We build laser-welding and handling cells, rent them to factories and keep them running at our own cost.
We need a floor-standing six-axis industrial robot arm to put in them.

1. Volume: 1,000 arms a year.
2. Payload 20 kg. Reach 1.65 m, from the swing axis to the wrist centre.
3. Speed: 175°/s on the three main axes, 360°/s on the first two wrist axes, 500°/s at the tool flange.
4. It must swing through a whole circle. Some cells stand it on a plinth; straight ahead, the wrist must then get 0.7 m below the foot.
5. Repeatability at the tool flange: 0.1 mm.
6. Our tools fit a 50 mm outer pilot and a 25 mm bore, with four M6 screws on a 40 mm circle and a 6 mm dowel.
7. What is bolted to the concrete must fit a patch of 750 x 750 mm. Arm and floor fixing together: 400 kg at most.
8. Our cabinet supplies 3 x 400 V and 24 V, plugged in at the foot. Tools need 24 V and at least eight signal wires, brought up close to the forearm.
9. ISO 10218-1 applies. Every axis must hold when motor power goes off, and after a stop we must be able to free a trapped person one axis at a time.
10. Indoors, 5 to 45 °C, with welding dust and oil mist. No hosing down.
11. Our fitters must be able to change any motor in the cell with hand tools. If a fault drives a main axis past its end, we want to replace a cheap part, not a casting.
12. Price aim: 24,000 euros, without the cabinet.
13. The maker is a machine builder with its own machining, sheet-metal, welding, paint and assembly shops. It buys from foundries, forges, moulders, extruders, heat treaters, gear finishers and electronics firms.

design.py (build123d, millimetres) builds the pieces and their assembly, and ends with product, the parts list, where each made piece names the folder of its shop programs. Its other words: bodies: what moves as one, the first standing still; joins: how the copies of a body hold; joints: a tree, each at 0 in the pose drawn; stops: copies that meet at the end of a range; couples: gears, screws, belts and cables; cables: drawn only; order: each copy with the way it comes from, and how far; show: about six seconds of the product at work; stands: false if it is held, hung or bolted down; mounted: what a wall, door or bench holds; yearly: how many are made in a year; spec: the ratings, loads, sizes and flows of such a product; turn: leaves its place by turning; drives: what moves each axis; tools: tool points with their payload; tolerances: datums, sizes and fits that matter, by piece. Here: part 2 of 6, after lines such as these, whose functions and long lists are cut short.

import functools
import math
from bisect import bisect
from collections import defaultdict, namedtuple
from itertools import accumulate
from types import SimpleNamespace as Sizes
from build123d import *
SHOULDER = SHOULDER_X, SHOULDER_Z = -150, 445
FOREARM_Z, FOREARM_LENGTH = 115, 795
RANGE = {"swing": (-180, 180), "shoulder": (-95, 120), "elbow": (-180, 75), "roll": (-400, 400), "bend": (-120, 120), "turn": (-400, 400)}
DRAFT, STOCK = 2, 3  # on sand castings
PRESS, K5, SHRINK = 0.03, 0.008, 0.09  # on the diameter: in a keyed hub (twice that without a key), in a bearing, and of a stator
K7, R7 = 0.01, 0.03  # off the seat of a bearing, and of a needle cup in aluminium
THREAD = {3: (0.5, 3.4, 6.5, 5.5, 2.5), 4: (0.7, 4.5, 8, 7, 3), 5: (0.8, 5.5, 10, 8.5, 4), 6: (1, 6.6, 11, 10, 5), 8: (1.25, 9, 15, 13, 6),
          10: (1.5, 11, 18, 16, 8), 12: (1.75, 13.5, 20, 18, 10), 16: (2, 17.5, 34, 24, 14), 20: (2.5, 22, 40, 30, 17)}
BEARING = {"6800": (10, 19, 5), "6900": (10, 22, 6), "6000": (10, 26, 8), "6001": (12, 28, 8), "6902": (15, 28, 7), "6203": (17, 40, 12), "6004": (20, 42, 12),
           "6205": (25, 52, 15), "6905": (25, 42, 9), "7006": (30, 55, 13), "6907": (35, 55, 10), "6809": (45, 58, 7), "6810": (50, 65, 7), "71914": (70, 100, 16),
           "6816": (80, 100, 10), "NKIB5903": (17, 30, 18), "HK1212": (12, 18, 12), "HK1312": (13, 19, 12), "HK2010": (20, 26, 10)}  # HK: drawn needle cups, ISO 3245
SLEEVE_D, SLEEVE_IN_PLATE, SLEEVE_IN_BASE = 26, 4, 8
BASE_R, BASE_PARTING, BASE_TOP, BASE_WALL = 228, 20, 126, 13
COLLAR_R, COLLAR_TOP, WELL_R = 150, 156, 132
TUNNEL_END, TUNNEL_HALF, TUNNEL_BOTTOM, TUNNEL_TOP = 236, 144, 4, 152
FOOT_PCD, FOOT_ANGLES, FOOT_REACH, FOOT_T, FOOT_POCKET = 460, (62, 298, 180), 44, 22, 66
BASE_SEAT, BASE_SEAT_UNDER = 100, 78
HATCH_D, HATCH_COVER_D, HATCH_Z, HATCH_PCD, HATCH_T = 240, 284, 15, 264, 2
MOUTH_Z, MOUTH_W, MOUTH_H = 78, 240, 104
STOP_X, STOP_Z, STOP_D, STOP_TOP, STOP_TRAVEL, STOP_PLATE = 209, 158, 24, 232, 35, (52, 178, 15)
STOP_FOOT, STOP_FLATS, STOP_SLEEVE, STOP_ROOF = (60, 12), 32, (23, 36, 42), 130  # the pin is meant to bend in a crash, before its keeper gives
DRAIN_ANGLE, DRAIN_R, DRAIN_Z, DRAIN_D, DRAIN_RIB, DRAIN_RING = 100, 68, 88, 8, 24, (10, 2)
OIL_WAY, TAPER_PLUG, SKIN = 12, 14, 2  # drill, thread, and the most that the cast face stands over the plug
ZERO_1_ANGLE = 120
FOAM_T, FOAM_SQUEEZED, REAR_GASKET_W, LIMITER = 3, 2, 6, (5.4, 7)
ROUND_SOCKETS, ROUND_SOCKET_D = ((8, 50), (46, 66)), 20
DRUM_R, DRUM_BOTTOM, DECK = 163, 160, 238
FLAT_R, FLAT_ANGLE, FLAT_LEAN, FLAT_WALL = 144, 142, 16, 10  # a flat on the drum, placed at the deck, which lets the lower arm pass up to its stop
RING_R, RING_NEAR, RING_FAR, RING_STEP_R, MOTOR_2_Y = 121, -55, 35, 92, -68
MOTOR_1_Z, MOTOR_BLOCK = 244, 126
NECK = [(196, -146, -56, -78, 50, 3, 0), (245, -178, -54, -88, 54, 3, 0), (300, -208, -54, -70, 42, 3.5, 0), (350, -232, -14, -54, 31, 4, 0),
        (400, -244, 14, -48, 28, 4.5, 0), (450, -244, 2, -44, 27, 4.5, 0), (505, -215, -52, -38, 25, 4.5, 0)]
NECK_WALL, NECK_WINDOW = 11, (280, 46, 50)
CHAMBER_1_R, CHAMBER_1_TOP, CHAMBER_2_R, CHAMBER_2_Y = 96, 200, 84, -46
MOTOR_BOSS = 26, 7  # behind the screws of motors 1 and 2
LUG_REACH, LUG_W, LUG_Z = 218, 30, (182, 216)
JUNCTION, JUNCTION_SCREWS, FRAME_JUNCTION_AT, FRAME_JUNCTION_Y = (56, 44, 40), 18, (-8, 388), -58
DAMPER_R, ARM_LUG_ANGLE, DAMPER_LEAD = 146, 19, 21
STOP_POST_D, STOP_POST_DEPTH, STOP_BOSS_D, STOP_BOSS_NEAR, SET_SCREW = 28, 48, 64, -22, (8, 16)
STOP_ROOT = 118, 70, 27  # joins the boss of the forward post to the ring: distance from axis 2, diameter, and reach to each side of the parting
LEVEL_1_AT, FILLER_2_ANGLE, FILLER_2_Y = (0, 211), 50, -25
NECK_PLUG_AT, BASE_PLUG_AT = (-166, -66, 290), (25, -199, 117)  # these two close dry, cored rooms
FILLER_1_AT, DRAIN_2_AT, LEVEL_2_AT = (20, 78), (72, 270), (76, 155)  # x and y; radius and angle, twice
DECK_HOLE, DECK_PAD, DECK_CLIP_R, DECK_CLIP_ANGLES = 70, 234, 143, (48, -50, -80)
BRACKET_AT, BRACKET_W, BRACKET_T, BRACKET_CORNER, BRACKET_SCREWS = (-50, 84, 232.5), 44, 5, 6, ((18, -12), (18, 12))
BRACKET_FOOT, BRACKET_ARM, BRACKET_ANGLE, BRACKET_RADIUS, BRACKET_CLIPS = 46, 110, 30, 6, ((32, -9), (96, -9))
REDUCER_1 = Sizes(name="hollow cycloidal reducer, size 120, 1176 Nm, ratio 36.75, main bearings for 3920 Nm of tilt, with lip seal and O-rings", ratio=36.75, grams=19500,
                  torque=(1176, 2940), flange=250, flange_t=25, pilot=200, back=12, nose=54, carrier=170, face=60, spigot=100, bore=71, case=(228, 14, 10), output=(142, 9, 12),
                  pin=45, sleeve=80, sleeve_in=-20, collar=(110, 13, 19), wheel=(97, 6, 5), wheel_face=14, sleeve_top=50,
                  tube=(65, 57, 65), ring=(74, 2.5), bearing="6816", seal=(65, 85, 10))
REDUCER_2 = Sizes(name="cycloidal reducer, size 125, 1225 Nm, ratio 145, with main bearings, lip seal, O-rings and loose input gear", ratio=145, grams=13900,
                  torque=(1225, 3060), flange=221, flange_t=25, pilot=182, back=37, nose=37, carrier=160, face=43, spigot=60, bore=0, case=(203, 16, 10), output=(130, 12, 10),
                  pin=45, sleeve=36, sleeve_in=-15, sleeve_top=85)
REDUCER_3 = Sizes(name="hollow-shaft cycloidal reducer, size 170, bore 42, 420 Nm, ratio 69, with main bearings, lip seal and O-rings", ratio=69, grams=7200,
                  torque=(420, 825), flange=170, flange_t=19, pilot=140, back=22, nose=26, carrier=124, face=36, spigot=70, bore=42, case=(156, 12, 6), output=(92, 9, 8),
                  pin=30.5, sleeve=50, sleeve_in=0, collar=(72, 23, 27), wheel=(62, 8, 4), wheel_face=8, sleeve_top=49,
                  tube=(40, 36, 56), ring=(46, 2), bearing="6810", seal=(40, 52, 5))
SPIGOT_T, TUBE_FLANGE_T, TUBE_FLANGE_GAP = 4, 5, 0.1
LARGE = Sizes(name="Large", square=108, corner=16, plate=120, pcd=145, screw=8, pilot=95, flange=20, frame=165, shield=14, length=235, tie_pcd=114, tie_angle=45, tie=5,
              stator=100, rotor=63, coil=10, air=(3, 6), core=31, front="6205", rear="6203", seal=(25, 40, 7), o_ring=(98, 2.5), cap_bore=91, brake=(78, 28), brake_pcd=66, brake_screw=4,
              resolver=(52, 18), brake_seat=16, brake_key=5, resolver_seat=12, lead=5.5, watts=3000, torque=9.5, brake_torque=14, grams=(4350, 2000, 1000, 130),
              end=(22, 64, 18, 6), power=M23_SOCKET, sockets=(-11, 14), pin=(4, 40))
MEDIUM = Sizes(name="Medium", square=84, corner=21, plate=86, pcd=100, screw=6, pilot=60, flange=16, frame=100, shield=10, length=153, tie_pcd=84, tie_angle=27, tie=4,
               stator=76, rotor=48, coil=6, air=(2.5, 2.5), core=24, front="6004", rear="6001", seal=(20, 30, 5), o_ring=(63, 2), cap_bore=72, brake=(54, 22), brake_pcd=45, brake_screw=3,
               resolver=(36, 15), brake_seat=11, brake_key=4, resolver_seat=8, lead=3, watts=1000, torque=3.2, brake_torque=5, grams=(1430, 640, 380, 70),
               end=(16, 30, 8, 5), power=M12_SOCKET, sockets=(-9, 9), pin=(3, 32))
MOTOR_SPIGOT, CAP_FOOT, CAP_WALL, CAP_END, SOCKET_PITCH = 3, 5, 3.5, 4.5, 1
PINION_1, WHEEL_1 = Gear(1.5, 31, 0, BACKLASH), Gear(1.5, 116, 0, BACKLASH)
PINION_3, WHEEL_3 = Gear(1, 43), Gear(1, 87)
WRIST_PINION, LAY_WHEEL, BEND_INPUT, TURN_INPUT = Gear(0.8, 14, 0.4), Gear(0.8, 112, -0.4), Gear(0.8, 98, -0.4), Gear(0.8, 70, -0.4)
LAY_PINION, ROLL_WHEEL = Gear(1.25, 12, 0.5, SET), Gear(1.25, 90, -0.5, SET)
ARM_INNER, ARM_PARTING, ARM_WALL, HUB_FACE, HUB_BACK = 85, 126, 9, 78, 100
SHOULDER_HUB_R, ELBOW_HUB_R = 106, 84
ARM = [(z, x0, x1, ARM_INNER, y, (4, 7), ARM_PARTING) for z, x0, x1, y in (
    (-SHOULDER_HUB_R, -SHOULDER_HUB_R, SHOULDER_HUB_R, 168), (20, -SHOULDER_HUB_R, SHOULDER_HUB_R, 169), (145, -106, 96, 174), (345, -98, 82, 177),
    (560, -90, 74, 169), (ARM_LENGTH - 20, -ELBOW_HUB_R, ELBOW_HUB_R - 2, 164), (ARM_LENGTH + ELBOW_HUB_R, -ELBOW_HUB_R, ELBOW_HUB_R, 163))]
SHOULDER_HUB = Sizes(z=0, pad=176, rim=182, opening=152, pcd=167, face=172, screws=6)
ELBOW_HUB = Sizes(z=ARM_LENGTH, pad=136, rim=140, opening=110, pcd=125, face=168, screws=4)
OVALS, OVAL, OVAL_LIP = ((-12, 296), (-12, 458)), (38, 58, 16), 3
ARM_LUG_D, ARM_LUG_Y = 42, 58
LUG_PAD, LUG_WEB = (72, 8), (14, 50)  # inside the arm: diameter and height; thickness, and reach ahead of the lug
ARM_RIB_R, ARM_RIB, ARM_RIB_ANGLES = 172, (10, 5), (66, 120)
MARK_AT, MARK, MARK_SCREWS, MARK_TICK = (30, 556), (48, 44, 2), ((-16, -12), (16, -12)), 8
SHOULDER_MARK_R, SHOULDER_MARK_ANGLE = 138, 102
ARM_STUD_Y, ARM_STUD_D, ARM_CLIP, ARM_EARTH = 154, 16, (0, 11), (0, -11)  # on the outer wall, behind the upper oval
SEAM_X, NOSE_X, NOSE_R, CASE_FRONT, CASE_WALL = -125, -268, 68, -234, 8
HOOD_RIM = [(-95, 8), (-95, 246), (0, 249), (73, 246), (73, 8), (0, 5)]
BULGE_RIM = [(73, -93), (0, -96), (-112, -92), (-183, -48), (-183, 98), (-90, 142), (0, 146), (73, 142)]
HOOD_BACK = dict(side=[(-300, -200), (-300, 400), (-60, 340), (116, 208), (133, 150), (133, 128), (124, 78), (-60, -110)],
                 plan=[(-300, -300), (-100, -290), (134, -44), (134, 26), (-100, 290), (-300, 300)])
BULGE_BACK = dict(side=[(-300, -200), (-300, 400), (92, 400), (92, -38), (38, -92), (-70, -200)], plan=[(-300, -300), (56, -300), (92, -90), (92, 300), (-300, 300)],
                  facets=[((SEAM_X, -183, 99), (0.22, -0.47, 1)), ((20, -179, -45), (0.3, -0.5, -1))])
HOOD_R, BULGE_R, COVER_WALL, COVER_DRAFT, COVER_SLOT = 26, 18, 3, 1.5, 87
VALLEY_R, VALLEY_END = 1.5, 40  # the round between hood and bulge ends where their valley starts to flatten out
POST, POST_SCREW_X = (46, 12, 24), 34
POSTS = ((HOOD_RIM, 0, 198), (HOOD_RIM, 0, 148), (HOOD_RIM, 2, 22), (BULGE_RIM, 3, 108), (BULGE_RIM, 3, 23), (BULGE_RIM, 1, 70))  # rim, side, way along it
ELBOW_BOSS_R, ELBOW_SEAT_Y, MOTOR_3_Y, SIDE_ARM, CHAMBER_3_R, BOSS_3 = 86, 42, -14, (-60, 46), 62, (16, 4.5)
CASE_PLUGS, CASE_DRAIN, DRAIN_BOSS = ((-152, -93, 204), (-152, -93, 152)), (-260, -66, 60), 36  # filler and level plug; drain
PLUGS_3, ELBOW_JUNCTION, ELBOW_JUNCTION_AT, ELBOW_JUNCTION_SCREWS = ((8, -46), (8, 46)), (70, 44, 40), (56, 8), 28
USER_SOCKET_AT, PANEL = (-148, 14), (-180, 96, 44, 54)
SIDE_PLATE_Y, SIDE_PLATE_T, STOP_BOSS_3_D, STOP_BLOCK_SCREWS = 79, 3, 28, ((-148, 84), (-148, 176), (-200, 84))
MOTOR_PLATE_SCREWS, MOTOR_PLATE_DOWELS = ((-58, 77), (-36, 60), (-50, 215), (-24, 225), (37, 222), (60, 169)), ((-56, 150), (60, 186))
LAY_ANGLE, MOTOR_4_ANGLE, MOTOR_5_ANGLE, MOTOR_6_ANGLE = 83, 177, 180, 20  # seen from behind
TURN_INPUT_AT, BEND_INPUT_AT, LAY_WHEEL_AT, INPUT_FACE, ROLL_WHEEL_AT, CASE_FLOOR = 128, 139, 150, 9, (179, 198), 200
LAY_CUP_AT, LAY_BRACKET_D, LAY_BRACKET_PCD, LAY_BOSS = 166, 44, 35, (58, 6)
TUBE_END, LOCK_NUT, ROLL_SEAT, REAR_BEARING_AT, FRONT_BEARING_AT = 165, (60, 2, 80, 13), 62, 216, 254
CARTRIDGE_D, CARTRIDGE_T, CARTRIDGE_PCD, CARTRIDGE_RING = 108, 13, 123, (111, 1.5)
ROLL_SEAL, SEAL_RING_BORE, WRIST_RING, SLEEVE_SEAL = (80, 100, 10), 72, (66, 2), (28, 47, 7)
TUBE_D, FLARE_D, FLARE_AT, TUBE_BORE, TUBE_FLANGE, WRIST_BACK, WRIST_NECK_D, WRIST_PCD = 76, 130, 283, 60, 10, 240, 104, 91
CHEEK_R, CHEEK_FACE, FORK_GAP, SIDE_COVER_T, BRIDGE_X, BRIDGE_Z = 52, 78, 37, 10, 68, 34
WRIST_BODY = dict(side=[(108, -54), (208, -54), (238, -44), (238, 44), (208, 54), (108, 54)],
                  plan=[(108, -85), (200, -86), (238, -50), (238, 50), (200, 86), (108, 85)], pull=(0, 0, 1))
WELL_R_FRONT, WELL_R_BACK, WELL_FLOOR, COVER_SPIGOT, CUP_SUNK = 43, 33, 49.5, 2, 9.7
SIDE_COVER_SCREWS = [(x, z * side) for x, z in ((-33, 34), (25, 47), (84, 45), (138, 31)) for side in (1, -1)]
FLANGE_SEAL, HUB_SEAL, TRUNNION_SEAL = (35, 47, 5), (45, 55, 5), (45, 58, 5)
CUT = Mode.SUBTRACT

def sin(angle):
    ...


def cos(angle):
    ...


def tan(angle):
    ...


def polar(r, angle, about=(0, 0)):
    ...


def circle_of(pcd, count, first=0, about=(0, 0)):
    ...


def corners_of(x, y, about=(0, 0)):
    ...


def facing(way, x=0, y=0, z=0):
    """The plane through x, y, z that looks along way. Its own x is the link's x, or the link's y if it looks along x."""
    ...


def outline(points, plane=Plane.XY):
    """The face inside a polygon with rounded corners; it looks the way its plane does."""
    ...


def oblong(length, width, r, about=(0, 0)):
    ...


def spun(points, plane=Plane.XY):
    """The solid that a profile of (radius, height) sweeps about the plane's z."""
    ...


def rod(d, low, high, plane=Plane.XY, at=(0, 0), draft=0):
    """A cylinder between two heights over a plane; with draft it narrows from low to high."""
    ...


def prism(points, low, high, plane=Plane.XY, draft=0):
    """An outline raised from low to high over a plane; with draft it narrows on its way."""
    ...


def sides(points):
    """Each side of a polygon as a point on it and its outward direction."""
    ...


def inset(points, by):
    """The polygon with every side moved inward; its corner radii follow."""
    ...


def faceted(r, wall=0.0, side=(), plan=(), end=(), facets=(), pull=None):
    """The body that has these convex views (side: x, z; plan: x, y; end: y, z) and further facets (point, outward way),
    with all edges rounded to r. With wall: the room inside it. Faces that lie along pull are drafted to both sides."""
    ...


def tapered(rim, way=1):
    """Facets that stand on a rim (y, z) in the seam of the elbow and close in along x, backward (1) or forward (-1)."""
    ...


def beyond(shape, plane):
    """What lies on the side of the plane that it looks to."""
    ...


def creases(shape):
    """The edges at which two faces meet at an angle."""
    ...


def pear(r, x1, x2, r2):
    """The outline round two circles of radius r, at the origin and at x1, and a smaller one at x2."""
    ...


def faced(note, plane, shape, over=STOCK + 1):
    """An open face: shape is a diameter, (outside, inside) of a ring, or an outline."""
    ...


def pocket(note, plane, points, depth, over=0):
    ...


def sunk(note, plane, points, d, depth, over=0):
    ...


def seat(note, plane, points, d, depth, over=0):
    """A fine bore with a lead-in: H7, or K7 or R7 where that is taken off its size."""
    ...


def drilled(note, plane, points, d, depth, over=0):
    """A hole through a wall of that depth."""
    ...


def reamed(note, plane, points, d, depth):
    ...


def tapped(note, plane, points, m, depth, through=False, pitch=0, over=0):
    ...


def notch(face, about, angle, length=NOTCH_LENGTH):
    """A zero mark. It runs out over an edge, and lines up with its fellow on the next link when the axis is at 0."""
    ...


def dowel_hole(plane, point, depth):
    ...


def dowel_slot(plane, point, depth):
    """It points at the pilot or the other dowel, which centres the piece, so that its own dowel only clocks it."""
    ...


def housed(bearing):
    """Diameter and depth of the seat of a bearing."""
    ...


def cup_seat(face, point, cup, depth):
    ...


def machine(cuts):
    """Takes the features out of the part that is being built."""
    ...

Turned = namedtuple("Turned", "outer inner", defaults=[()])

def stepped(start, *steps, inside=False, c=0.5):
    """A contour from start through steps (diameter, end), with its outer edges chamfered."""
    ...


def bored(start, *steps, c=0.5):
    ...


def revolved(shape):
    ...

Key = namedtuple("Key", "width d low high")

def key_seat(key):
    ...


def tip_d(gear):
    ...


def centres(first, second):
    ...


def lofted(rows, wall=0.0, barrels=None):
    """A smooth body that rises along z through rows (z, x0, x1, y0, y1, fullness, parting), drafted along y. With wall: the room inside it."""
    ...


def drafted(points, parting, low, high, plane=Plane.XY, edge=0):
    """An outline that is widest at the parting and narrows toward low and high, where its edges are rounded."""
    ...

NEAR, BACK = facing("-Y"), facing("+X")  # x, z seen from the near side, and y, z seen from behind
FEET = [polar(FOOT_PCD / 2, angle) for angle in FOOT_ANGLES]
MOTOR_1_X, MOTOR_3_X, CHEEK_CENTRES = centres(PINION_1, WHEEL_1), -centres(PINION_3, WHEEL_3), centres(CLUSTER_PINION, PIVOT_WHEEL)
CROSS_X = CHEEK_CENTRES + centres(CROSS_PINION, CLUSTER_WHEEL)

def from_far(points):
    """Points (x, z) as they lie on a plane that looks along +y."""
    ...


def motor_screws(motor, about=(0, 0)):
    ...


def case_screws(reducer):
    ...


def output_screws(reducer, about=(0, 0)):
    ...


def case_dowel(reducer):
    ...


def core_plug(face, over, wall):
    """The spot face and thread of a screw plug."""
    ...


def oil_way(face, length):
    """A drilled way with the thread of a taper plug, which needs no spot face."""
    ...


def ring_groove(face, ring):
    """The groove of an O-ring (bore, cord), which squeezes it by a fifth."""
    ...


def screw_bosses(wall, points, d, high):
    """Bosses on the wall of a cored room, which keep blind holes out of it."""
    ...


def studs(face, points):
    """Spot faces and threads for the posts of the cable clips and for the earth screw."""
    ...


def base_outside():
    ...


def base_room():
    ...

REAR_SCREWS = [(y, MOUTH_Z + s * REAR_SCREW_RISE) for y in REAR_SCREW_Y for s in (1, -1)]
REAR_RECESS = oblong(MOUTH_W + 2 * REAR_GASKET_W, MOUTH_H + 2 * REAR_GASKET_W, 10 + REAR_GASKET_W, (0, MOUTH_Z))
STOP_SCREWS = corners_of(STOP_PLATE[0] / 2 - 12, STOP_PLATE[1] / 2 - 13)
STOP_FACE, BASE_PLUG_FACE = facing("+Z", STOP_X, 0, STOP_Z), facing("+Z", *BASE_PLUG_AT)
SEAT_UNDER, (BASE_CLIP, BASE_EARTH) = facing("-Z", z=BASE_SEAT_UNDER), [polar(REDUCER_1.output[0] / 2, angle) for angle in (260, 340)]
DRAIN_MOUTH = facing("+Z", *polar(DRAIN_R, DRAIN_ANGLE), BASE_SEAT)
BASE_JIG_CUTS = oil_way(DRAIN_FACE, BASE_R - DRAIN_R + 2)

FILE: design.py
BASE_CUTS = [
    *[faced("feet", Plane(foot, x_dir=polar(1, angle), z_dir=(0, 0, -1)), oblong(2 * FOOT_REACH + 12, 2 * FOOT_REACH + 28, 18, (-4.5, 0))) for foot, angle in zip(FEET, FOOT_ANGLES)],
    seat("guide sleeves", facing("-Z"), from_far(FEET[:2]), SLEEVE_D, SLEEVE_IN_BASE),
    drilled("foot bolts", facing("-Z"), from_far(FEET), THREAD[16][1], FOOT_T + 2),
    sunk("land of the bottom cover", facing("-Z", z=HATCH_Z), [(0, 0)], HATCH_COVER_D + 8, 0, HATCH_Z - TUNNEL_BOTTOM),
    tapped("bottom cover", facing("-Z", z=HATCH_Z), circle_of(HATCH_PCD, 6, 30), 5, BASE_PARTING + BASE_WALL - HATCH_Z, through=True),
    sunk("heads of the reducer screws", SEAT_UNDER, from_far(output_screws(REDUCER_1)), THREAD[12][2], 0, STOCK),
    *studs(SEAT_UNDER, from_far([BASE_CLIP, BASE_EARTH])),
    sunk("face of reducer 1", facing("+Z", z=BASE_SEAT), [(0, 0)], REDUCER_1.carrier + 6, 0, STOCK),
    sunk("cable way", facing("+Z", z=BASE_SEAT), [(0, 0)], REDUCER_1.tube[0] + 1, BASE_SEAT - BASE_SEAT_UNDER + 3),
    seat("pilot of reducer 1", facing("+Z", z=BASE_SEAT), [(0, 0)], REDUCER_1.spigot, SPIGOT_T + TUBE_FLANGE_T),
    drilled("reducer screws", facing("+Z", z=BASE_SEAT), output_screws(REDUCER_1), THREAD[12][1], BASE_SEAT - BASE_SEAT_UNDER),
    dowel_slot(facing("+Z", z=BASE_SEAT - SPIGOT_T - TUBE_FLANGE_T), (REDUCER_1.pin, 0), 6),
    drilled("drain", DRAIN_MOUTH, [(0, 0)], DRAIN_D, BASE_SEAT - DRAIN_Z), ring_groove(DRAIN_MOUTH, DRAIN_RING),
    notch(facing("+Z", z=COLLAR_TOP), polar(COLLAR_R - 3, ZERO_1_ANGLE), ZERO_1_ANGLE),
    sunk("washers of the foot bolts", facing("+Z", z=FOOT_T), FEET, THREAD[16][2], 0, STOCK),
    *core_plug(BASE_PLUG_FACE, 5, BASE_WALL + 1),
    faced("pad of the stop pin", STOP_FACE, oblong(STOP_PLATE[0] + 2, STOP_PLATE[1] + 2, 0)),
    pocket("pocket of the stop pin", STOP_FACE, oblong(STOP_FLATS + 0.4, STOP_FOOT[0] + 2 * STOP_TRAVEL + 1, 7), STOP_FOOT[1] + 0.2),
    tapped("stop pin's keeper", STOP_FACE, STOP_SCREWS, 10, 18),
    faced("rear face", facing("+X", TUNNEL_END), oblong(2 * TUNNEL_HALF + 4, TUNNEL_TOP - TUNNEL_BOTTOM + 4, 0, (0, MOUTH_Z))),
    pocket("recess of the gasket", facing("+X", TUNNEL_END), REAR_RECESS, FOAM_SQUEEZED), tapped("rear plate", facing("+X", TUNNEL_END), REAR_SCREWS, 5, 12),
]


def make_base():
    with BuildPart() as base:
        add(base_outside())
        add(base_room(), mode=CUT)
        machine(BASE_CUTS + BASE_JIG_CUTS)
    return base.part


# ---------------------------------------------------------------- frame
ARM_LUG = polar(DAMPER_R, 90 - ARM_LUG_ANGLE)
DAMPERS_2 = [polar(DAMPER_R, 90 - ARM_LUG_ANGLE + end + lead, SHOULDER) for end, lead in zip(RANGE["shoulder"], (-DAMPER_LEAD, DAMPER_LEAD))]
STOP_ROOT_AT = polar(STOP_ROOT[0], 90 - ARM_LUG_ANGLE + RANGE["shoulder"][1] + DAMPER_LEAD, SHOULDER)
AXIS_2 = NEAR * Pos(*SHOULDER)
DRUM_FLAT = Plane((*polar(FLAT_R, FLAT_ANGLE), DECK), z_dir=(*polar(cos(FLAT_LEAN), FLAT_ANGLE), sin(FLAT_LEAN)))


def frame_ring():
    far, step = -RING_FAR - STOCK, STOCK - MOTOR_2_Y
    return spun([(0, far), (RING_R - 1.5, far), (RING_R, 0), (RING_R - 2, -RING_NEAR, 10), (RING_STEP_R + 1, -RING_NEAR, 4), (RING_STEP_R, step), (0, step)], AXIS_2)


def boss(d, at, near, far, parting=0, plane=NEAR):
    """A round boss across the parting, from y = near to y = far."""
    r, lean = d / 2, tan(DRAFT)
    return spun([(0, -far), (r - (far - parting) * lean, -far), (r, -parting), (r - (parting - near) * lean, -near), (0, -near)], plane * Pos(*at))


@functools.cache
def frame_outside():
    bottom, roof = DRUM_BOTTOM - STOCK, (DRUM_R + 10) * tan(1.5)
    block = oblong(MOTOR_BLOCK, MOTOR_BLOCK, 16, (MOTOR_1_X, 0))
    with BuildPart() as frame:
        add(spun([(0, bottom), (DRUM_R, bottom), (DRUM_R, DECK, 20), (0, DECK)]))
        add(prism([(-DRUM_R - 10, DECK - roof), (0, DECK), (DRUM_R + 10, DECK - roof), (DRUM_R + 10, DECK + 9), (-DRUM_R - 10, DECK + 9)], -200, 200, BACK), mode=CUT)
        split(bisect_by=DRUM_FLAT, keep=Keep.BOTTOM)
        fillet(frame.faces().filter_by(DRUM_FLAT).edges(), 5)
        add(lofted(NECK))
        add(frame_ring())
        add(prism(block, bottom, MOTOR_1_Z + STOCK))
        add(drafted(oblong(LUG_REACH - 140, LUG_Z[1] - LUG_Z[0], 6, (-(LUG_REACH + 140) / 2, sum(LUG_Z) / 2)), 0, -LUG_W / 2, LUG_W / 2, NEAR, 3))
        add(drafted(oblong(JUNCTION[0] - 4, 30, 10, FRAME_JUNCTION_AT), 0, -10, 2 - FRAME_JUNCTION_Y, NEAR))
        add(boss(STOP_ROOT[1], STOP_ROOT_AT, -STOP_ROOT[2], STOP_ROOT[2]))
        add([boss(STOP_BOSS_D, at, STOP_BOSS_NEAR, RING_FAR + STOCK) for at in DAMPERS_2])
    return frame.part


@functools.cache
def frame_rooms():
    top, hub, z, w, h = DECK - 16, BEARING[REDUCER_1.bearing][1] / 2 + 10, *NECK_WINDOW
    with BuildPart() as chamber_1:
        add(spun([(0, 140), (CHAMBER_1_R, 140), (CHAMBER_1_R, top, 8), (hub + 2, top, 8), (hub, CHAMBER_1_TOP, 3), (0, CHAMBER_1_TOP)]))
        add(screw_bosses(facing("-Z", z=top), motor_screws(LARGE, (MOTOR_1_X, 0)), *MOTOR_BOSS), mode=CUT)
    groove = outline([(131, 140), (153, 140), (152, top - 4, 9), (132, top - 4, 9)], Plane.XZ)
    grooves = [Rot(0, 0, start) * Solid.revolve(groove, arc, Axis.Z) for start, arc in ((36, 114), (214, 48), (278, 46))]
    grooves[0] = grooves[0].split(DRUM_FLAT.offset(-FLAT_WALL), keep=Keep.BOTTOM)
    with BuildPart() as neck:
        add(lofted(NECK[:5], NECK_WALL))
        split(bisect_by=Plane.XY.offset(DECK + 10))
        add(rod(2 * RING_R - 6, -100, 100, AXIS_2), mode=CUT)
        add(prism(corners_of(100, 60, (0, 374)), -100, 100, NEAR), mode=CUT)
        add(prism(corners_of(200, 60, (SHOULDER_X, 392)), -100, 100, NEAR), mode=CUT)
        add([rod(STOP_BOSS_D - 4, -100, -STOP_BOSS_NEAR, NEAR, at) for at in DAMPERS_2], mode=CUT)
        add(prism(oblong(w, h, 16, (-8, z)), -100, -35, BACK))
    far = -RING_FAR - STOCK - 10
    with BuildPart() as chamber_2:
        add(spun([(0, far), (CHAMBER_2_R + 3, far), (CHAMBER_2_R, -CHAMBER_2_Y, 8), (0, -CHAMBER_2_Y)], AXIS_2))
        add(screw_bosses(facing("+Y", SHOULDER_X, CHAMBER_2_Y, SHOULDER_Z), motor_screws(LARGE), *MOTOR_BOSS), mode=CUT)
    return [chamber_1.part.solid(), *grooves, neck.part.solid(), chamber_2.part.solid()]


FRAME_UNDER, FRAME_FAR, FRAME_NEAR = facing("-Z", z=DRUM_BOTTOM), facing("+Y", SHOULDER_X, RING_FAR, SHOULDER_Z), facing("-Y", SHOULDER_X, MOTOR_2_Y, SHOULDER_Z)
MOTOR_1_FACE, DECK_SEAL_Z = facing("+Z", MOTOR_1_X, 0, MOTOR_1_Z), CHAMBER_1_TOP + BEARING[REDUCER_1.bearing][2] + 2
FRAME_JUNCTION_FACE = facing("-Y", FRAME_JUNCTION_AT[0], FRAME_JUNCTION_Y, FRAME_JUNCTION_AT[1])
JUNCTION_HOLES, ELBOW_JUNCTION_HOLES = ([(-half, 0), (half, 0)] for half in (JUNCTION_SCREWS, ELBOW_JUNCTION_SCREWS))
LEVEL_1_FACE, FILLER_1_FACE = facing("-Y", LEVEL_1_AT[0], 3 - DRUM_R, LEVEL_1_AT[1]), facing("+Z", *FILLER_1_AT, DECK - 3)
PLUG_2_FACES = [Plane(FRAME_NEAR.location * Pos(*polar(*place))) for place in (DRAIN_2_AT, LEVEL_2_AT)]
FILLER_2_FACE = Plane(AXIS_2 * Rot(0, 0, FILLER_2_ANGLE) * facing("+X", RING_R - 2, 0, -FILLER_2_Y).location)
DECK_FACE, DECK_CLIPS = facing("+Z", z=DECK_PAD), [polar(DECK_CLIP_R, angle) for angle in DECK_CLIP_ANGLES]
BRACKET_FACE = Plane(BRACKET_AT, x_dir=(0, 1, 0), z_dir=(0, 0, 1))
POST_2_FACE = facing("+Y", y=RING_FAR)
SET_SCREW_FACES = [facing(way, x + side * STOP_BOSS_D / 2, 0, z) for (x, z), way, side in zip(DAMPERS_2, ("+X", "-X"), (1, -1))]
FRAME_JIG_CUTS = [*oil_way(FILLER_1_FACE, 20), *oil_way(FILLER_2_FACE, RING_R - CHAMBER_2_R),
                  *(tapped("set screw of the stop post", face, [(0, 0)], SET_SCREW[0], (STOP_BOSS_D - STOP_POST_D) / 2 + 1, through=True, over=SKIN) for face in SET_SCREW_FACES)]
NECK_PLUG_FACE = facing("-Y", *NECK_PLUG_AT)
FRAME_CUTS = [
    faced("underside", FRAME_UNDER, (2 * DRUM_R + 46, 2 * CHAMBER_1_R - 4)),
    seat("pilot of reducer 1", FRAME_UNDER, [(0, 0)], REDUCER_1.pilot, REDUCER_1.back + 2),
    sunk("way of the cable tube", facing("-Z", z=CHAMBER_1_TOP), [(0, 0)], DECK_HOLE, DECK - CHAMBER_1_TOP + 1),
    seat("bearing of the centre wheel", facing("-Z", z=CHAMBER_1_TOP), [(0, 0)], *housed(REDUCER_1.bearing)),
    sunk("room for its inner ring", facing("-Z", z=CHAMBER_1_TOP), [(0, 0)], 92, DECK_SEAL_Z - CHAMBER_1_TOP),
    seat("seal of the cable tube", facing("-Z", z=DECK_SEAL_Z), [(0, 0)], *REDUCER_1.seal[1:]),
    tapped("reducer 1", FRAME_UNDER, case_screws(REDUCER_1), 10, 18), dowel_slot(FRAME_UNDER, case_dowel(REDUCER_1), 6.5),
    notch(FRAME_UNDER, polar(DRUM_R - 3, -ZERO_1_ANGLE), -ZERO_1_ANGLE), *studs(DECK_FACE, DECK_CLIPS),
    pocket("pad of the harness bracket", BRACKET_FACE, oblong(BRACKET_FOOT + 16, BRACKET_W + 4, 7, (BRACKET_FOOT / 2 + 6, 0)), 0, 2 * STOCK), tapped("harness bracket", BRACKET_FACE, BRACKET_SCREWS, 6, 13),
    faced("face of motor 1", MOTOR_1_FACE, oblong(MOTOR_BLOCK + 2, MOTOR_BLOCK + 2, 0)),
    sunk("room for pinion 1", MOTOR_1_FACE, [(0, 0)], tip_d(PINION_1) + 8, MOTOR_1_Z - DRUM_BOTTOM - REDUCER_1.back - 3),
    seat("pilot of motor 1", MOTOR_1_FACE, [(0, 0)], LARGE.pilot, MOTOR_SPIGOT + 2),
    tapped("motor 1", MOTOR_1_FACE, motor_screws(LARGE), LARGE.screw, 17),
    faced("face of reducer 2", FRAME_FAR, (2 * RING_R + 1, 2 * CHAMBER_2_R - 4), 4 * STOCK),
    seat("pilot of reducer 2", FRAME_FAR, [(0, 0)], REDUCER_2.pilot, REDUCER_2.back + 2),
    tapped("reducer 2", FRAME_FAR, case_screws(REDUCER_2), 10, 18), dowel_slot(FRAME_FAR, case_dowel(REDUCER_2), 6.5),
    notch(FRAME_FAR, polar(RING_R - 4, -SHOULDER_MARK_ANGLE), -SHOULDER_MARK_ANGLE),
    sunk("damper pads", POST_2_FACE, from_far(DAMPERS_2), STOP_BOSS_D + 2, 0, 4 * STOCK), seat("stop posts", POST_2_FACE, from_far(DAMPERS_2), STOP_POST_D, STOP_POST_DEPTH),
    faced("face of motor 2", FRAME_NEAR, 2 * RING_STEP_R + 2),
    seat("pilot of motor 2", FRAME_NEAR, [(0, 0)], LARGE.pilot, CHAMBER_2_Y - MOTOR_2_Y + 1),
    tapped("motor 2", FRAME_NEAR, motor_screws(LARGE), LARGE.screw, 17),
    sunk("pad of the junction", FRAME_JUNCTION_FACE, [(0, 0)], JUNCTION[0] + 4, 0, STOCK),
    tapped("junction", FRAME_JUNCTION_FACE, JUNCTION_HOLES, 5, 12),
    sunk("level plug 1", LEVEL_1_FACE, [(0, 0)], 20, 0, 4), drilled("level way 1", LEVEL_1_FACE, [(0, 0)], 8, DRUM_R - CHAMBER_1_R),
    tapped("level plug 1", LEVEL_1_FACE, [(0, 0)], 12, 14, pitch=1.5),
    *core_plug(NECK_PLUG_FACE, 10, 13),
    *[tapped("drain and level plug 2", face, [(0, 0)], 12, CHAMBER_2_Y - MOTOR_2_Y + 2, through=True, pitch=1.5) for face in PLUG_2_FACES],
]


def make_frame():
    with BuildPart() as frame:
        add(frame_outside())
        add(frame_rooms(), mode=CUT)
        machine(FRAME_CUTS + FRAME_JIG_CUTS)
    return frame.part


# ---------------------------------------------------------------- lower arm
HUBS = ((SHOULDER_HUB, REDUCER_2), (ELBOW_HUB, REDUCER_3))
ARM_STUD_FACE = facing("-Y", OVALS[1][0], ARM_STUD_Y, OVALS[1][1])


def arm_rib():
    """The rib that arches over the shoulder on the inner face; its ends are round."""
    (w, high), (first, last) = ARM_RIB, ARM_RIB_ANGLES
    half = [(0, -ARM_INNER - 6), (w / 2 + 1, -ARM_INNER - 6), (w / 2 - 0.5, high - ARM_INNER, 2.5), (0, high - ARM_INNER)]
    profile = outline([(ARM_RIB_R + side * r, *rest) for side, rows in ((1, half[1:3]), (-1, half[2:0:-1])) for r, *rest in rows], Plane.XZ)
    ends = [spun(half, NEAR * Pos(*polar(ARM_RIB_R, angle))) for angle in ARM_RIB_ANGLES]
    return (NEAR * Rot(0, 0, first) * Solid.revolve(profile, last - first, Axis.Z)).fuse(*ends)


@functools.cache
def arm_outside():
    with BuildPart() as arm:
        add(lofted(ARM, barrels=(SHOULDER_HUB_R, ELBOW_HUB_R)))
        for hub, _ in HUBS:
            add(rod(hub.pad + 2, -ARM_INNER - 22, STOCK - HUB_FACE, NEAR, (0, hub.z), DRAFT))
            add(rod(hub.rim + 3, -ARM_PARTING - 8, -hub.face - STOCK, NEAR, (0, hub.z), DRAFT))
        r = ARM_LUG_D / 2
        add(spun([(0, -ARM_INNER - 6), (r + 7, -ARM_INNER - 6), (r + 6.5, -ARM_INNER), (r + 0.5, -ARM_INNER, 5), (r - 0.5, -ARM_LUG_Y, 4), (0, -ARM_LUG_Y)], NEAR * Pos(*ARM_LUG)))
        add(arm_rib())
    return arm.part


@functools.cache
def arm_room():
    with BuildPart() as room:
        add(lofted(ARM, ARM_WALL, barrels=(SHOULDER_HUB_R, ELBOW_HUB_R)))
        for hub, _ in HUBS:
            add(spun([(0, -HUB_FACE), (hub.pad / 2 + 4, -HUB_FACE), (hub.pad / 2 - 6, -HUB_BACK - 2, 5), (0, -HUB_BACK - 2)], NEAR * Pos(0, hub.z)), mode=CUT)
            add(rod(hub.rim + 16, 18 - hub.face, -hub.face - 12, NEAR, (0, hub.z)), mode=CUT)
            add(rod(hub.opening - 2 * STOCK, 22 - hub.face, -hub.face - 10, NEAR, (0, hub.z)))
        lug, (t, reach) = Plane(facing("+Y", ARM_LUG[0], ARM_INNER + ARM_WALL, ARM_LUG[1]).location * Rot(0, 0, ARM_LUG_ANGLE)), LUG_WEB
        add(spun([(0, -ARM_WALL), (LUG_PAD[0] / 2 + 2 * ARM_WALL, -ARM_WALL), (LUG_PAD[0] / 2 - LUG_PAD[1], LUG_PAD[1], 10), (0, LUG_PAD[1])], lug), mode=CUT)
        add(prism(oblong(3 * reach, t, t / 2, (reach / 2, 0)), -ARM_WALL, 100, lug), mode=CUT)
        add(prism(oblong(ARM_STUD_D + 1, ARM_STUD_D + 1 + ARM_CLIP[1] - ARM_EARTH[1], ARM_STUD_D / 2), -20, STOCK, ARM_STUD_FACE, DRAFT), mode=CUT)
    return room.part


def hub_cuts(hub, reducer):
    inner, outer, back = facing("-Y", 0, HUB_FACE, hub.z), facing("+Y", 0, hub.face, hub.z), facing("+Y", 0, HUB_BACK, hub.z)
    m, wall, floor = reducer.output[2], HUB_BACK - HUB_FACE + 2, SPIGOT_T + (TUBE_FLANGE_T if reducer.bore else 1)
    return [faced("face of the reducer", inner, hub.pad + 4),
            sunk("middle", inner, [(0, 0)], reducer.tube[0] + 1 if reducer.bore else reducer.spigot - 16, wall + 1),
            seat("pilot of the reducer", inner, [(0, 0)], reducer.spigot, floor), dowel_slot(inner.offset(-floor * bool(reducer.bore)), (reducer.pin, 0), 6.5),
            drilled("reducer screws", inner, output_screws(reducer), THREAD[m][1], wall),
            faced("land of the cover", outer, (hub.rim + 4, hub.opening - 10)), sunk("opening", outer, [(0, 0)], hub.opening, 19),
            sunk("heads of the reducer screws", back, from_far(output_screws(reducer)), THREAD[m][2], 0, STOCK),
            tapped("cover", outer, circle_of(hub.pcd, hub.screws, 180 / hub.screws), 5, 11)]


SHOULDER_BACK = facing("+Y", y=HUB_BACK)
ARM_CUTS = [cut for hub in HUBS for cut in hub_cuts(*hub)]
OVAL_CUTS = [pocket("window to the harness", facing("-Y", x, ARM_INNER, z), oblong(*OVAL), ARM_WALL + 2, 1) for x, z in OVALS]
ARM_STUD_CUTS = [pocket("pad of clip and earth", ARM_STUD_FACE, oblong(ARM_STUD_D + 4, ARM_STUD_D + 4 + ARM_CLIP[1] - ARM_EARTH[1], ARM_STUD_D / 2 + 1), 0, STOCK),
                 tapped("clip and earth", ARM_STUD_FACE, [ARM_CLIP, ARM_EARTH], 5, 11)]

MARK_FACES = [facing("-Y", MARK_AT[0], ARM_INNER + 3, MARK_AT[1]),
              Plane(facing("-Y", y=ARM_INNER + 3).location * Pos(*polar(SHOULDER_MARK_R, SHOULDER_MARK_ANGLE)) * Rot(0, 0, SHOULDER_MARK_ANGLE + 90))]
MARK_CUTS = [cut for face in MARK_FACES for cut in (pocket("pad of the zero mark", face, oblong(MARK[0] + 1, MARK[1] + 1, 4), 0, STOCK + 1),
                                                    tapped("zero mark", face, MARK_SCREWS, 4, ARM_WALL, through=True))]


def make_lower_arm():
    with BuildPart() as arm:
        add(arm_outside())
        add(arm_room(), mode=CUT)
        machine(ARM_CUTS + OVAL_CUTS + ARM_STUD_CUTS + MARK_CUTS)
    return arm.part


# ---------------------------------------------------------------- elbow housing and cover
FOREARM_AT = (0, FOREARM_Z)
LAY_AT = polar(centres(LAY_PINION, ROLL_WHEEL), LAY_ANGLE, FOREARM_AT)
WRIST_MOTORS_AT = [polar(centres(WRIST_PINION, LAY_WHEEL), MOTOR_4_ANGLE, LAY_AT), polar(centres(WRIST_PINION, BEND_INPUT), MOTOR_5_ANGLE, FOREARM_AT),
                   polar(centres(WRIST_PINION, TURN_INPUT), MOTOR_6_ANGLE, FOREARM_AT)]
FLANGE_FRONT = [((SEAM_X - 24, 0, 0), (-1, side * tan(COVER_DRAFT), 0)) for side in (1, -1)]
SEAM, NOSE, CARTRIDGE_SCREWS = facing("+X", SEAM_X), facing("-X", NOSE_X, 0, FOREARM_Z), circle_of(CARTRIDGE_PCD, 8, 22.5)
LAY_FLOOR = Plane(facing("+X", -CASE_FLOOR, *LAY_AT).location * Rot(0, 0, LAY_ANGLE))  # its x looks away from axis 4
LAY_SCREWS = [polar(LAY_BRACKET_PCD / 2, angle) for angle in (-90, 0, 90)]


def gear_case(wall=0):
    return faceted(HOOD_R, wall, side=[(CASE_FRONT - 9, 53), (-150, 1), (0, 1), (0, 261), (-176, 261), (CASE_FRONT - 9, 213)], pull=(0, 1, 0),
                   plan=[(CASE_FRONT, 0), (CASE_FRONT + 3, -74), (-190, -104), (0, -104), (0, 90), (CASE_FRONT + 3, 90)], facets=tapered(HOOD_RIM, -1))


@functools.cache
def elbow_outside():
    raw, near, far = facing("-X", SEAM_X + STOCK), -MOTOR_3_Y + STOCK, -ELBOW_SEAT_Y - STOCK
    arm = [(SEAM_X - 10, SIDE_ARM[0]), (-20, -ELBOW_BOSS_R + 6), (-20, SIDE_ARM[1]), (SEAM_X - 10, SIDE_ARM[1])]
    with BuildPart() as housing:
        add(beyond(gear_case(), raw))
        add(beyond(faceted(BULGE_R, facets=[*tapered(inset(BULGE_RIM, 0.3), -1), *FLANGE_FRONT, ((0, 0, 0), (1, 0, 0))]), raw))
        add(spun([(0, STOCK), (NOSE_R, STOCK), (NOSE_R, NOSE_X - CASE_FRONT - 22), (0, NOSE_X - CASE_FRONT - 22)], NOSE))
        add(drafted(arm, 0, far, near, NEAR))
        add(boss(2 * ELBOW_BOSS_R, (0, 0), -near, -far))
        add([rod(STOP_BOSS_3_D, -50, -SIDE_PLATE_Y - 2, NEAR, at, DRAFT) for at in STOP_BLOCK_SCREWS])
        x, y, z = CASE_DRAIN
        add(drafted(oblong(70, DRAIN_BOSS + 4, 10, (x + 33, z)), 0, -12, DRAIN_BOSS / 2 - y, NEAR, 8))
        x, z, w, h = PANEL
        add(prism(oblong(w, h, 8, (x, z)), 90, 100, NEAR, -DRAFT), mode=CUT)
    return housing.part


def gear_opening(low, high):
    circles = ((tip_d(ROLL_WHEEL) + 3, FOREARM_AT), (tip_d(LAY_WHEEL) + 4, LAY_AT), (30, WRIST_MOTORS_AT[0]))
    return [rod(d, low, high, BACK, at) for d, at in circles]


@functools.cache
def elbow_rooms():
    with BuildPart() as gears:
        add(beyond(gear_case(CASE_WALL), facing("-X", SEAM_X - 20)))
        add(rod(CARTRIDGE_D + 18, NOSE_X, -CASE_FLOOR, BACK, FOREARM_AT), mode=CUT)
        add([rod(STOP_BOSS_3_D - 4, -55, -90, NEAR, at) for at in STOP_BLOCK_SCREWS], mode=CUT)
        add(prism(oblong(PANEL[2] + 14, PANEL[3] + 14, 14, PANEL[:2]), 82, 100, NEAR), mode=CUT)
        add(gear_opening(-CASE_FLOOR, SEAM_X + 10))
        add(rod(LAY_BOSS[0], NOSE_X + CASE_FLOOR, LAY_BOSS[1], LAY_FLOOR), mode=CUT)
        add(rod(tip_d(ROLL_WHEEL) + 6, -CASE_FLOOR, LAY_BOSS[1] - CASE_FLOOR, BACK, FOREARM_AT))
        add(rod(86, NOSE_X, 1 - CASE_FLOOR, BACK, FOREARM_AT))
        add(rod(CARTRIDGE_D - 2 * STOCK, NOSE_X - 10, -REAR_BEARING_AT - STOCK, BACK, FOREARM_AT))
    with BuildPart() as chamber:
        add(spun([(0, -ELBOW_SEAT_Y - 10), (CHAMBER_3_R + 2, -ELBOW_SEAT_Y - 10), (CHAMBER_3_R, -CHAMBER_3_Y, 3), (0, -CHAMBER_3_Y)], NEAR))
        blind = [*motor_screws(MEDIUM, (MOTOR_3_X, 0)), *((ELBOW_JUNCTION_AT[0], ELBOW_JUNCTION_AT[1] + along) for along, _ in ELBOW_JUNCTION_HOLES)]
        add(screw_bosses(facing("+Y", y=CHAMBER_3_Y), from_far(blind), *BOSS_3), mode=CUT)
    return [gears.part.solid(), chamber.part.solid()]


def post_place(rim, side, along):
    """A cover post stands on the seam: its x runs backward, and its y looks out through the wall."""
    point, out = sides(rim)[side]
    way = (Vector(rim[(side + 1) % len(rim)]) - point).normalized()
    at = point + way * along - out * (COVER_WALL / cos(COVER_DRAFT))
    return Plane((SEAM_X, at.X, at.Y), x_dir=(1, 0, 0), z_dir=Vector(1, 0, 0).cross(Vector(0, out.X, out.Y))).location


POST_PLACES = [post_place(*post) for post in POSTS]
POST_FOOT_SCREW = Vector(0, -POST[1] / 2 - 0.5, -POST[2] / 4)
POST_FACE = Plane((POST_SCREW_X, -POST_SCREW_X * tan(COVER_DRAFT), POST[2] / 4), x_dir=(0, 0, 1), z_dir=(tan(COVER_DRAFT), 1, 0))
CHAMBER_3_Y = ELBOW_SEAT_Y - REDUCER_3.sleeve_top + BEARING[REDUCER_3.bearing][2]
ELBOW_FAR, ELBOW_NEAR = facing("+Y", y=ELBOW_SEAT_Y), facing("-Y", y=MOTOR_3_Y)
ELBOW_JUNCTION_FACE = Plane((ELBOW_JUNCTION_AT[0], MOTOR_3_Y, ELBOW_JUNCTION_AT[1]), x_dir=(0, 0, 1), z_dir=(0, -1, 0))
USER_SOCKET_FACE = Plane((SEAM_X - 24 - USER_SOCKET_AT[0] * tan(COVER_DRAFT), *USER_SOCKET_AT), x_dir=(0, 0, 1), z_dir=(-1, -tan(COVER_DRAFT), 0))
CASE_PLUG_FACES, CASE_DRAIN_FACE, PLUG_3_FACES = [facing("-Y", *at) for at in CASE_PLUGS], facing("-X", *CASE_DRAIN), [facing("-Y", x, MOTOR_3_Y, z) for x, z in PLUGS_3]
SEAM_REACH, SEAM_SLOT = (-35, 104), 20  # the part of the seam beside the boss is cut from the far side


def seam_slot(low, high, depth):
    return pocket("seam beside the boss", facing("+Y", SEAM_X + SEAM_SLOT / 2, SIDE_PLATE_Y), from_far(oblong(SEAM_SLOT, high - low, SEAM_SLOT / 2, (0, (low + high) / 2))), depth, 1)


ELBOW_CUTS = [
    faced("seam, near side", SEAM, corners_of((186 + SEAM_REACH[0]) / 2, 176, ((SEAM_REACH[0] - 186) / 2, 77))),
    faced("seam, top", SEAM, corners_of(60, (253 - SEAM_REACH[1]) / 2, (20, (253 + SEAM_REACH[1]) / 2))),
    seat("pilot of the lay bracket", LAY_FLOOR.offset(LAY_BOSS[1]), [(0, 0)], LAY_BRACKET_D, LAY_BOSS[1]),
    cup_seat(LAY_FLOOR, (0, 0), "HK1212", BEARING["HK1212"][2]), tapped("lay bracket", LAY_FLOOR, LAY_SCREWS, 5, 13),
    tapped("motor plate", SEAM, MOTOR_PLATE_SCREWS, 5, 11), reamed("dowels", SEAM, MOTOR_PLATE_DOWELS, 5, 8),
    tapped("cover posts", SEAM, [tuple((place * Pos(POST_FOOT_SCREW)).position)[1:] for place in POST_PLACES], 4, 10),
    faced("nose", NOSE, (2 * NOSE_R + 2, 80)),
    seat("cartridge of axis 4", NOSE, [(0, 0)], CARTRIDGE_D, -NOSE_X - REAR_BEARING_AT + 1),
    tapped("cartridge", NOSE, CARTRIDGE_SCREWS, 5, 14), ring_groove(NOSE, CARTRIDGE_RING),
    seam_slot(SIDE_ARM[1] - 8, SEAM_REACH[1] + 20, SIDE_PLATE_Y - SEAM_REACH[0] + 2), seam_slot(-112, SIDE_ARM[0] - 4, SIDE_PLATE_Y - SEAM_REACH[0] + 2),
    seam_slot(-90, 70, SIDE_PLATE_Y - ELBOW_SEAT_Y),
    sunk("face of reducer 3", ELBOW_FAR, [(0, 0)], 2 * ELBOW_BOSS_R + 2, 0, STOCK + 1),
    seat("pilot of reducer 3", ELBOW_FAR, [(0, 0)], REDUCER_3.pilot, REDUCER_3.back + 1),
    seat("bearing of the centre wheel", facing("+Y", y=CHAMBER_3_Y), [(0, 0)], *housed(REDUCER_3.bearing)),
    sunk("room for its inner ring", facing("+Y", y=CHAMBER_3_Y), [(0, 0)], 58, BEARING[REDUCER_3.bearing][2] + 1),
    tapped("reducer 3", ELBOW_FAR, case_screws(REDUCER_3), 6, 13), dowel_slot(ELBOW_FAR, case_dowel(REDUCER_3), 6.5),
    sunk("pads of the stop block", facing("+Y", y=SIDE_PLATE_Y), from_far(STOP_BLOCK_SCREWS), STOP_BOSS_3_D + 2, 0, STOCK),
    tapped("stop block", facing("+Y", y=SIDE_PLATE_Y), from_far(STOP_BLOCK_SCREWS), 10, 16.5),
    sunk("face of motor 3", ELBOW_NEAR, [(0, 0)], 2 * ELBOW_BOSS_R + 2, 0, STOCK + 1),
    pocket("face of motor 3", ELBOW_NEAR, oblong(MEDIUM.plate + 0.6, MEDIUM.plate + 30, 10, (MOTOR_3_X, 0)), 0, STOCK + 1),
    seat("seal of the cable tube", ELBOW_NEAR, [(0, 0)], REDUCER_3.seal[1], REDUCER_3.seal[2] + 2),
    sunk("room for pinion 3", ELBOW_NEAR, [(MOTOR_3_X, 0)], tip_d(PINION_3) + 5, 31),
    seat("pilot of motor 3", ELBOW_NEAR, [(MOTOR_3_X, 0)], MEDIUM.pilot, MOTOR_SPIGOT + 2),
    tapped("motor 3", ELBOW_NEAR, motor_screws(MEDIUM, (MOTOR_3_X, 0)), MEDIUM.screw, 10.5),
    tapped("junction", ELBOW_JUNCTION_FACE, ELBOW_JUNCTION_HOLES, 5, 10),
    *[cut for face in CASE_PLUG_FACES for cut in core_plug(face, STOCK, CASE_WALL + 2)],
    sunk("drain plug", CASE_DRAIN_FACE, [(0, 0)], 20, 0, STOCK), drilled("drain way", CASE_DRAIN_FACE, [(0, 0)], 8, 56), tapped("drain plug", CASE_DRAIN_FACE, [(0, 0)], 12, 15, pitch=1.5),
    *[tapped("filler and drain plug 3", face, [(0, 0)], 12, CHAMBER_3_Y - MOTOR_3_Y + 1, through=True, pitch=1.5) for face in PLUG_3_FACES],
]
USER_SOCKET_CUT = tapped("user socket", USER_SOCKET_FACE, [(0, 0)], ROUND_SOCKET_D, 22, through=True, pitch=1.5)


def make_elbow_housing():
    with BuildPart() as housing:
        add(elbow_outside())
        add(elbow_rooms(), mode=CUT)
        machine([*ELBOW_CUTS, USER_SOCKET_CUT])
    return housing.part


@functools.cache
def cover_body(wall=0):
    hood = faceted(HOOD_R, wall, side=HOOD_BACK["side"], plan=HOOD_BACK["plan"], facets=tapered(HOOD_RIM))
    bulge = faceted(BULGE_R, wall, side=BULGE_BACK["side"], plan=BULGE_BACK["plan"], facets=[*tapered(BULGE_RIM), *BULGE_BACK["facets"]])
    body, end = beyond(hood.fuse(bulge).solid(), SEAM.offset(-wall)), facing("+Y", y=VALLEY_END)
    near = body.split(end, keep=Keep.BOTTOM)
    valley = [edge for edge in creases(near) if edge.center().X > SEAM_X and edge.center().Y < VALLEY_END - 1]
    return near.fillet(VALLEY_R + wall, valley).fuse(beyond(body, end)).solid()


def cover_slot(reach=90):
    return prism([(SEAM_X - 9, -COVER_SLOT - 4), (COVER_SLOT, -COVER_SLOT, COVER_SLOT - 4), (COVER_SLOT, COVER_SLOT, COVER_SLOT - 4), (SEAM_X - 9, COVER_SLOT + 4)], -reach, -58, NEAR)


COVER_CUTS = [drilled("screws", Plane(place * POST_FACE.offset(COVER_WALL).location), [(0, 0)], THREAD[5][1], COVER_WALL) for place in POST_PLACES]


def make_elbow_cover():
    with BuildPart() as cover:
        add(cover_body())
        add(cover_body(COVER_WALL), mode=CUT)
        add(cover_slot(), mode=CUT)
        machine(COVER_CUTS)
    return cover.part


# ---------------------------------------------------------------- forearm tube and wrist fork
TUBE_FRONT = FOREARM_LENGTH - WRIST_BACK
ROLL_KEY = Key(8, ROLL_SEAT, ROLL_WHEEL_AT[0] + 5, REAR_BEARING_AT - 4)  # it only clocks the wheel, which is shrunk on
THREAD_END, SEAL_RING_AT = ROLL_WHEEL_AT[0] + 1, FRONT_BEARING_AT + BEARING["71914"][2]
TUBE_REAR = stepped(TUBE_END, (LOCK_NUT[0], THREAD_END - 4), (LOCK_NUT[0] - 3, THREAD_END), (ROLL_SEAT + 2 * PRESS, REAR_BEARING_AT + 1),
                    (BEARING["71914"][0] + K5, SEAL_RING_AT + 0.5), (SEAL_RING_BORE + PRESS, FLARE_AT), (FLARE_D, FLARE_AT + 20), c=1)[:-3]
TUBE_FLARE = [(FLARE_D / 2, FLARE_AT + 1), (FLARE_D / 2, FLARE_AT + 9, 3), (TUBE_D / 2 + 3, FLARE_AT + 32, 50), (TUBE_D / 2, FLARE_AT + 110, 300)]
TUBE_NECK = [(TUBE_D / 2, TUBE_FRONT - TUBE_FLANGE, 2), (WRIST_NECK_D / 2, TUBE_FRONT - TUBE_FLANGE)]
TUBE_HOLLOW = [(17, TUBE_END + 50, 8), (TUBE_BORE / 2 - 4, TUBE_END + 70, 8), (TUBE_BORE / 2 - 4, FLARE_AT - 2, 8), (TUBE_BORE / 2 + 4, FLARE_AT + 14, 12),
               (TUBE_BORE / 2, FLARE_AT + 60, 40), (TUBE_BORE / 2, TUBE_FRONT - 30, 10), (24, TUBE_FRONT - 18, 10)]
SLEEVE_IN_TUBE = 8
TUBE = Turned([*TUBE_REAR, *TUBE_FLARE, *TUBE_NECK, (WRIST_NECK_D / 2, TUBE_FRONT)],
              [*bored(TUBE_END, (BEARING["6905"][1] - K7, TUBE_END + BEARING["6905"][2]), (34, TUBE_END + 40))[:-2], *TUBE_HOLLOW,
               *bored(TUBE_FRONT - 16, (48, TUBE_FRONT - SLEEVE_IN_TUBE), (BEARING["6907"][1] - K7, TUBE_FRONT))[2:]])
WRIST_SCREWS = circle_of(WRIST_PCD, 8, 22.5)
WRIST_DOWEL = WRIST_PCD / 2, 0
TUBE_CUTS = [drilled("wrist screws", facing("+Z", z=TUBE_FRONT), WRIST_SCREWS, THREAD[6][1], TUBE_FLANGE), dowel_hole(facing("+Z", z=TUBE_FRONT), WRIST_DOWEL, 6.5),
             notch(facing("+X", FLARE_D / 2), (0, FLARE_AT + 3), 90)]


def make_forearm_tube():
    with BuildPart() as tube:
        add(revolved(TUBE))
        add(key_seat(ROLL_KEY), mode=CUT)
        machine(TUBE_CUTS)
    return tube.part


CHEEK, WELL = oblong(CROSS_X + 2 * CHEEK_R, 2 * CHEEK_R, CHEEK_R, (CROSS_X / 2, 0)), pear(WELL_R_FRONT, CHEEK_CENTRES, CROSS_X, WELL_R_BACK)


@functools.cache
def fork_outside():
    with BuildPart() as fork:
        add(prism(CHEEK, -CHEEK_FACE - STOCK, CHEEK_FACE + STOCK, NEAR))
        add(faceted(24, **WRIST_BODY))
        add(rod(WRIST_NECK_D, 200, WRIST_BACK + STOCK, BACK))
        gap = oblong(160, 2 * FORK_GAP, 8, (BRIDGE_X - 80, 0))
        for side in (1, -1):
            add(prism(gap, 0, 60 * side, draft=-1.5), mode=CUT)
            ramp = [(BRIDGE_X - 40, side * BRIDGE_Z), (138, side * BRIDGE_Z), (220, side * 80), (220, side * 120), (BRIDGE_X - 40, side * 120)]
            add(faceted(7, side=ramp, end=[(-FORK_GAP, 0), (FORK_GAP, 0), (FORK_GAP + 3.4, side * 130), (-FORK_GAP - 3.4, side * 130)]), mode=CUT)
    return fork.part


@functools.cache
def fork_room():
    core = BEARING["6907"][1] - 2 * STOCK
    with BuildPart() as room:
        add(beyond(beyond(faceted(24, 7, **WRIST_BODY), facing("+X", 182)), facing("-X", WRIST_BACK - 22)))
        add(rod(core, CROSS_X, WRIST_BACK + 12, BACK))
        add(rod(core + 1, -CHEEK_FACE, CHEEK_FACE, NEAR, (CROSS_X, 0)))
        for side in (1, -1):
            add(prism(inset(WELL, STOCK), side * (WELL_FLOOR + STOCK), side * (CHEEK_FACE + 12), NEAR))
    return room.part


def cheek_cuts(way):
    """The -y cheek locates the tilt housing, between its shoulder and its cover; the +y cheek lets the trunnion pass and float."""
    side = 1 if way[0] == "+" else -1
    face, floor = facing(way, y=side * CHEEK_FACE), facing(way, y=side * WELL_FLOOR)
    (d, w), through = housed("6809"), WELL_FLOOR - FORK_GAP + 1
    plain = [seat("bearing and seal of axis 5", floor, [(0, 0)], d, through)]
    shouldered = [seat("bearing of axis 5", floor, [(0, 0)], d, w), seat("seal of axis 5", floor.offset(-w), [(0, 0)], HUB_SEAL[1], through - w)]
    return [pocket("land of the cover", face, inset(CHEEK, -0.5), 0, SIDE_COVER_T + 1), pocket("gear well", face, WELL, CHEEK_FACE - WELL_FLOOR),
            *(plain if side > 0 else shouldered),
            seat("bearing of the cross shaft", floor, [(CROSS_X, 0)], BEARING["6907"][1] - K7, WELL_FLOOR + 1),
            cup_seat(floor, (CHEEK_CENTRES, 0), "HK2010", CUP_SUNK), tapped("cover", face, SIDE_COVER_SCREWS, 4, 10)]
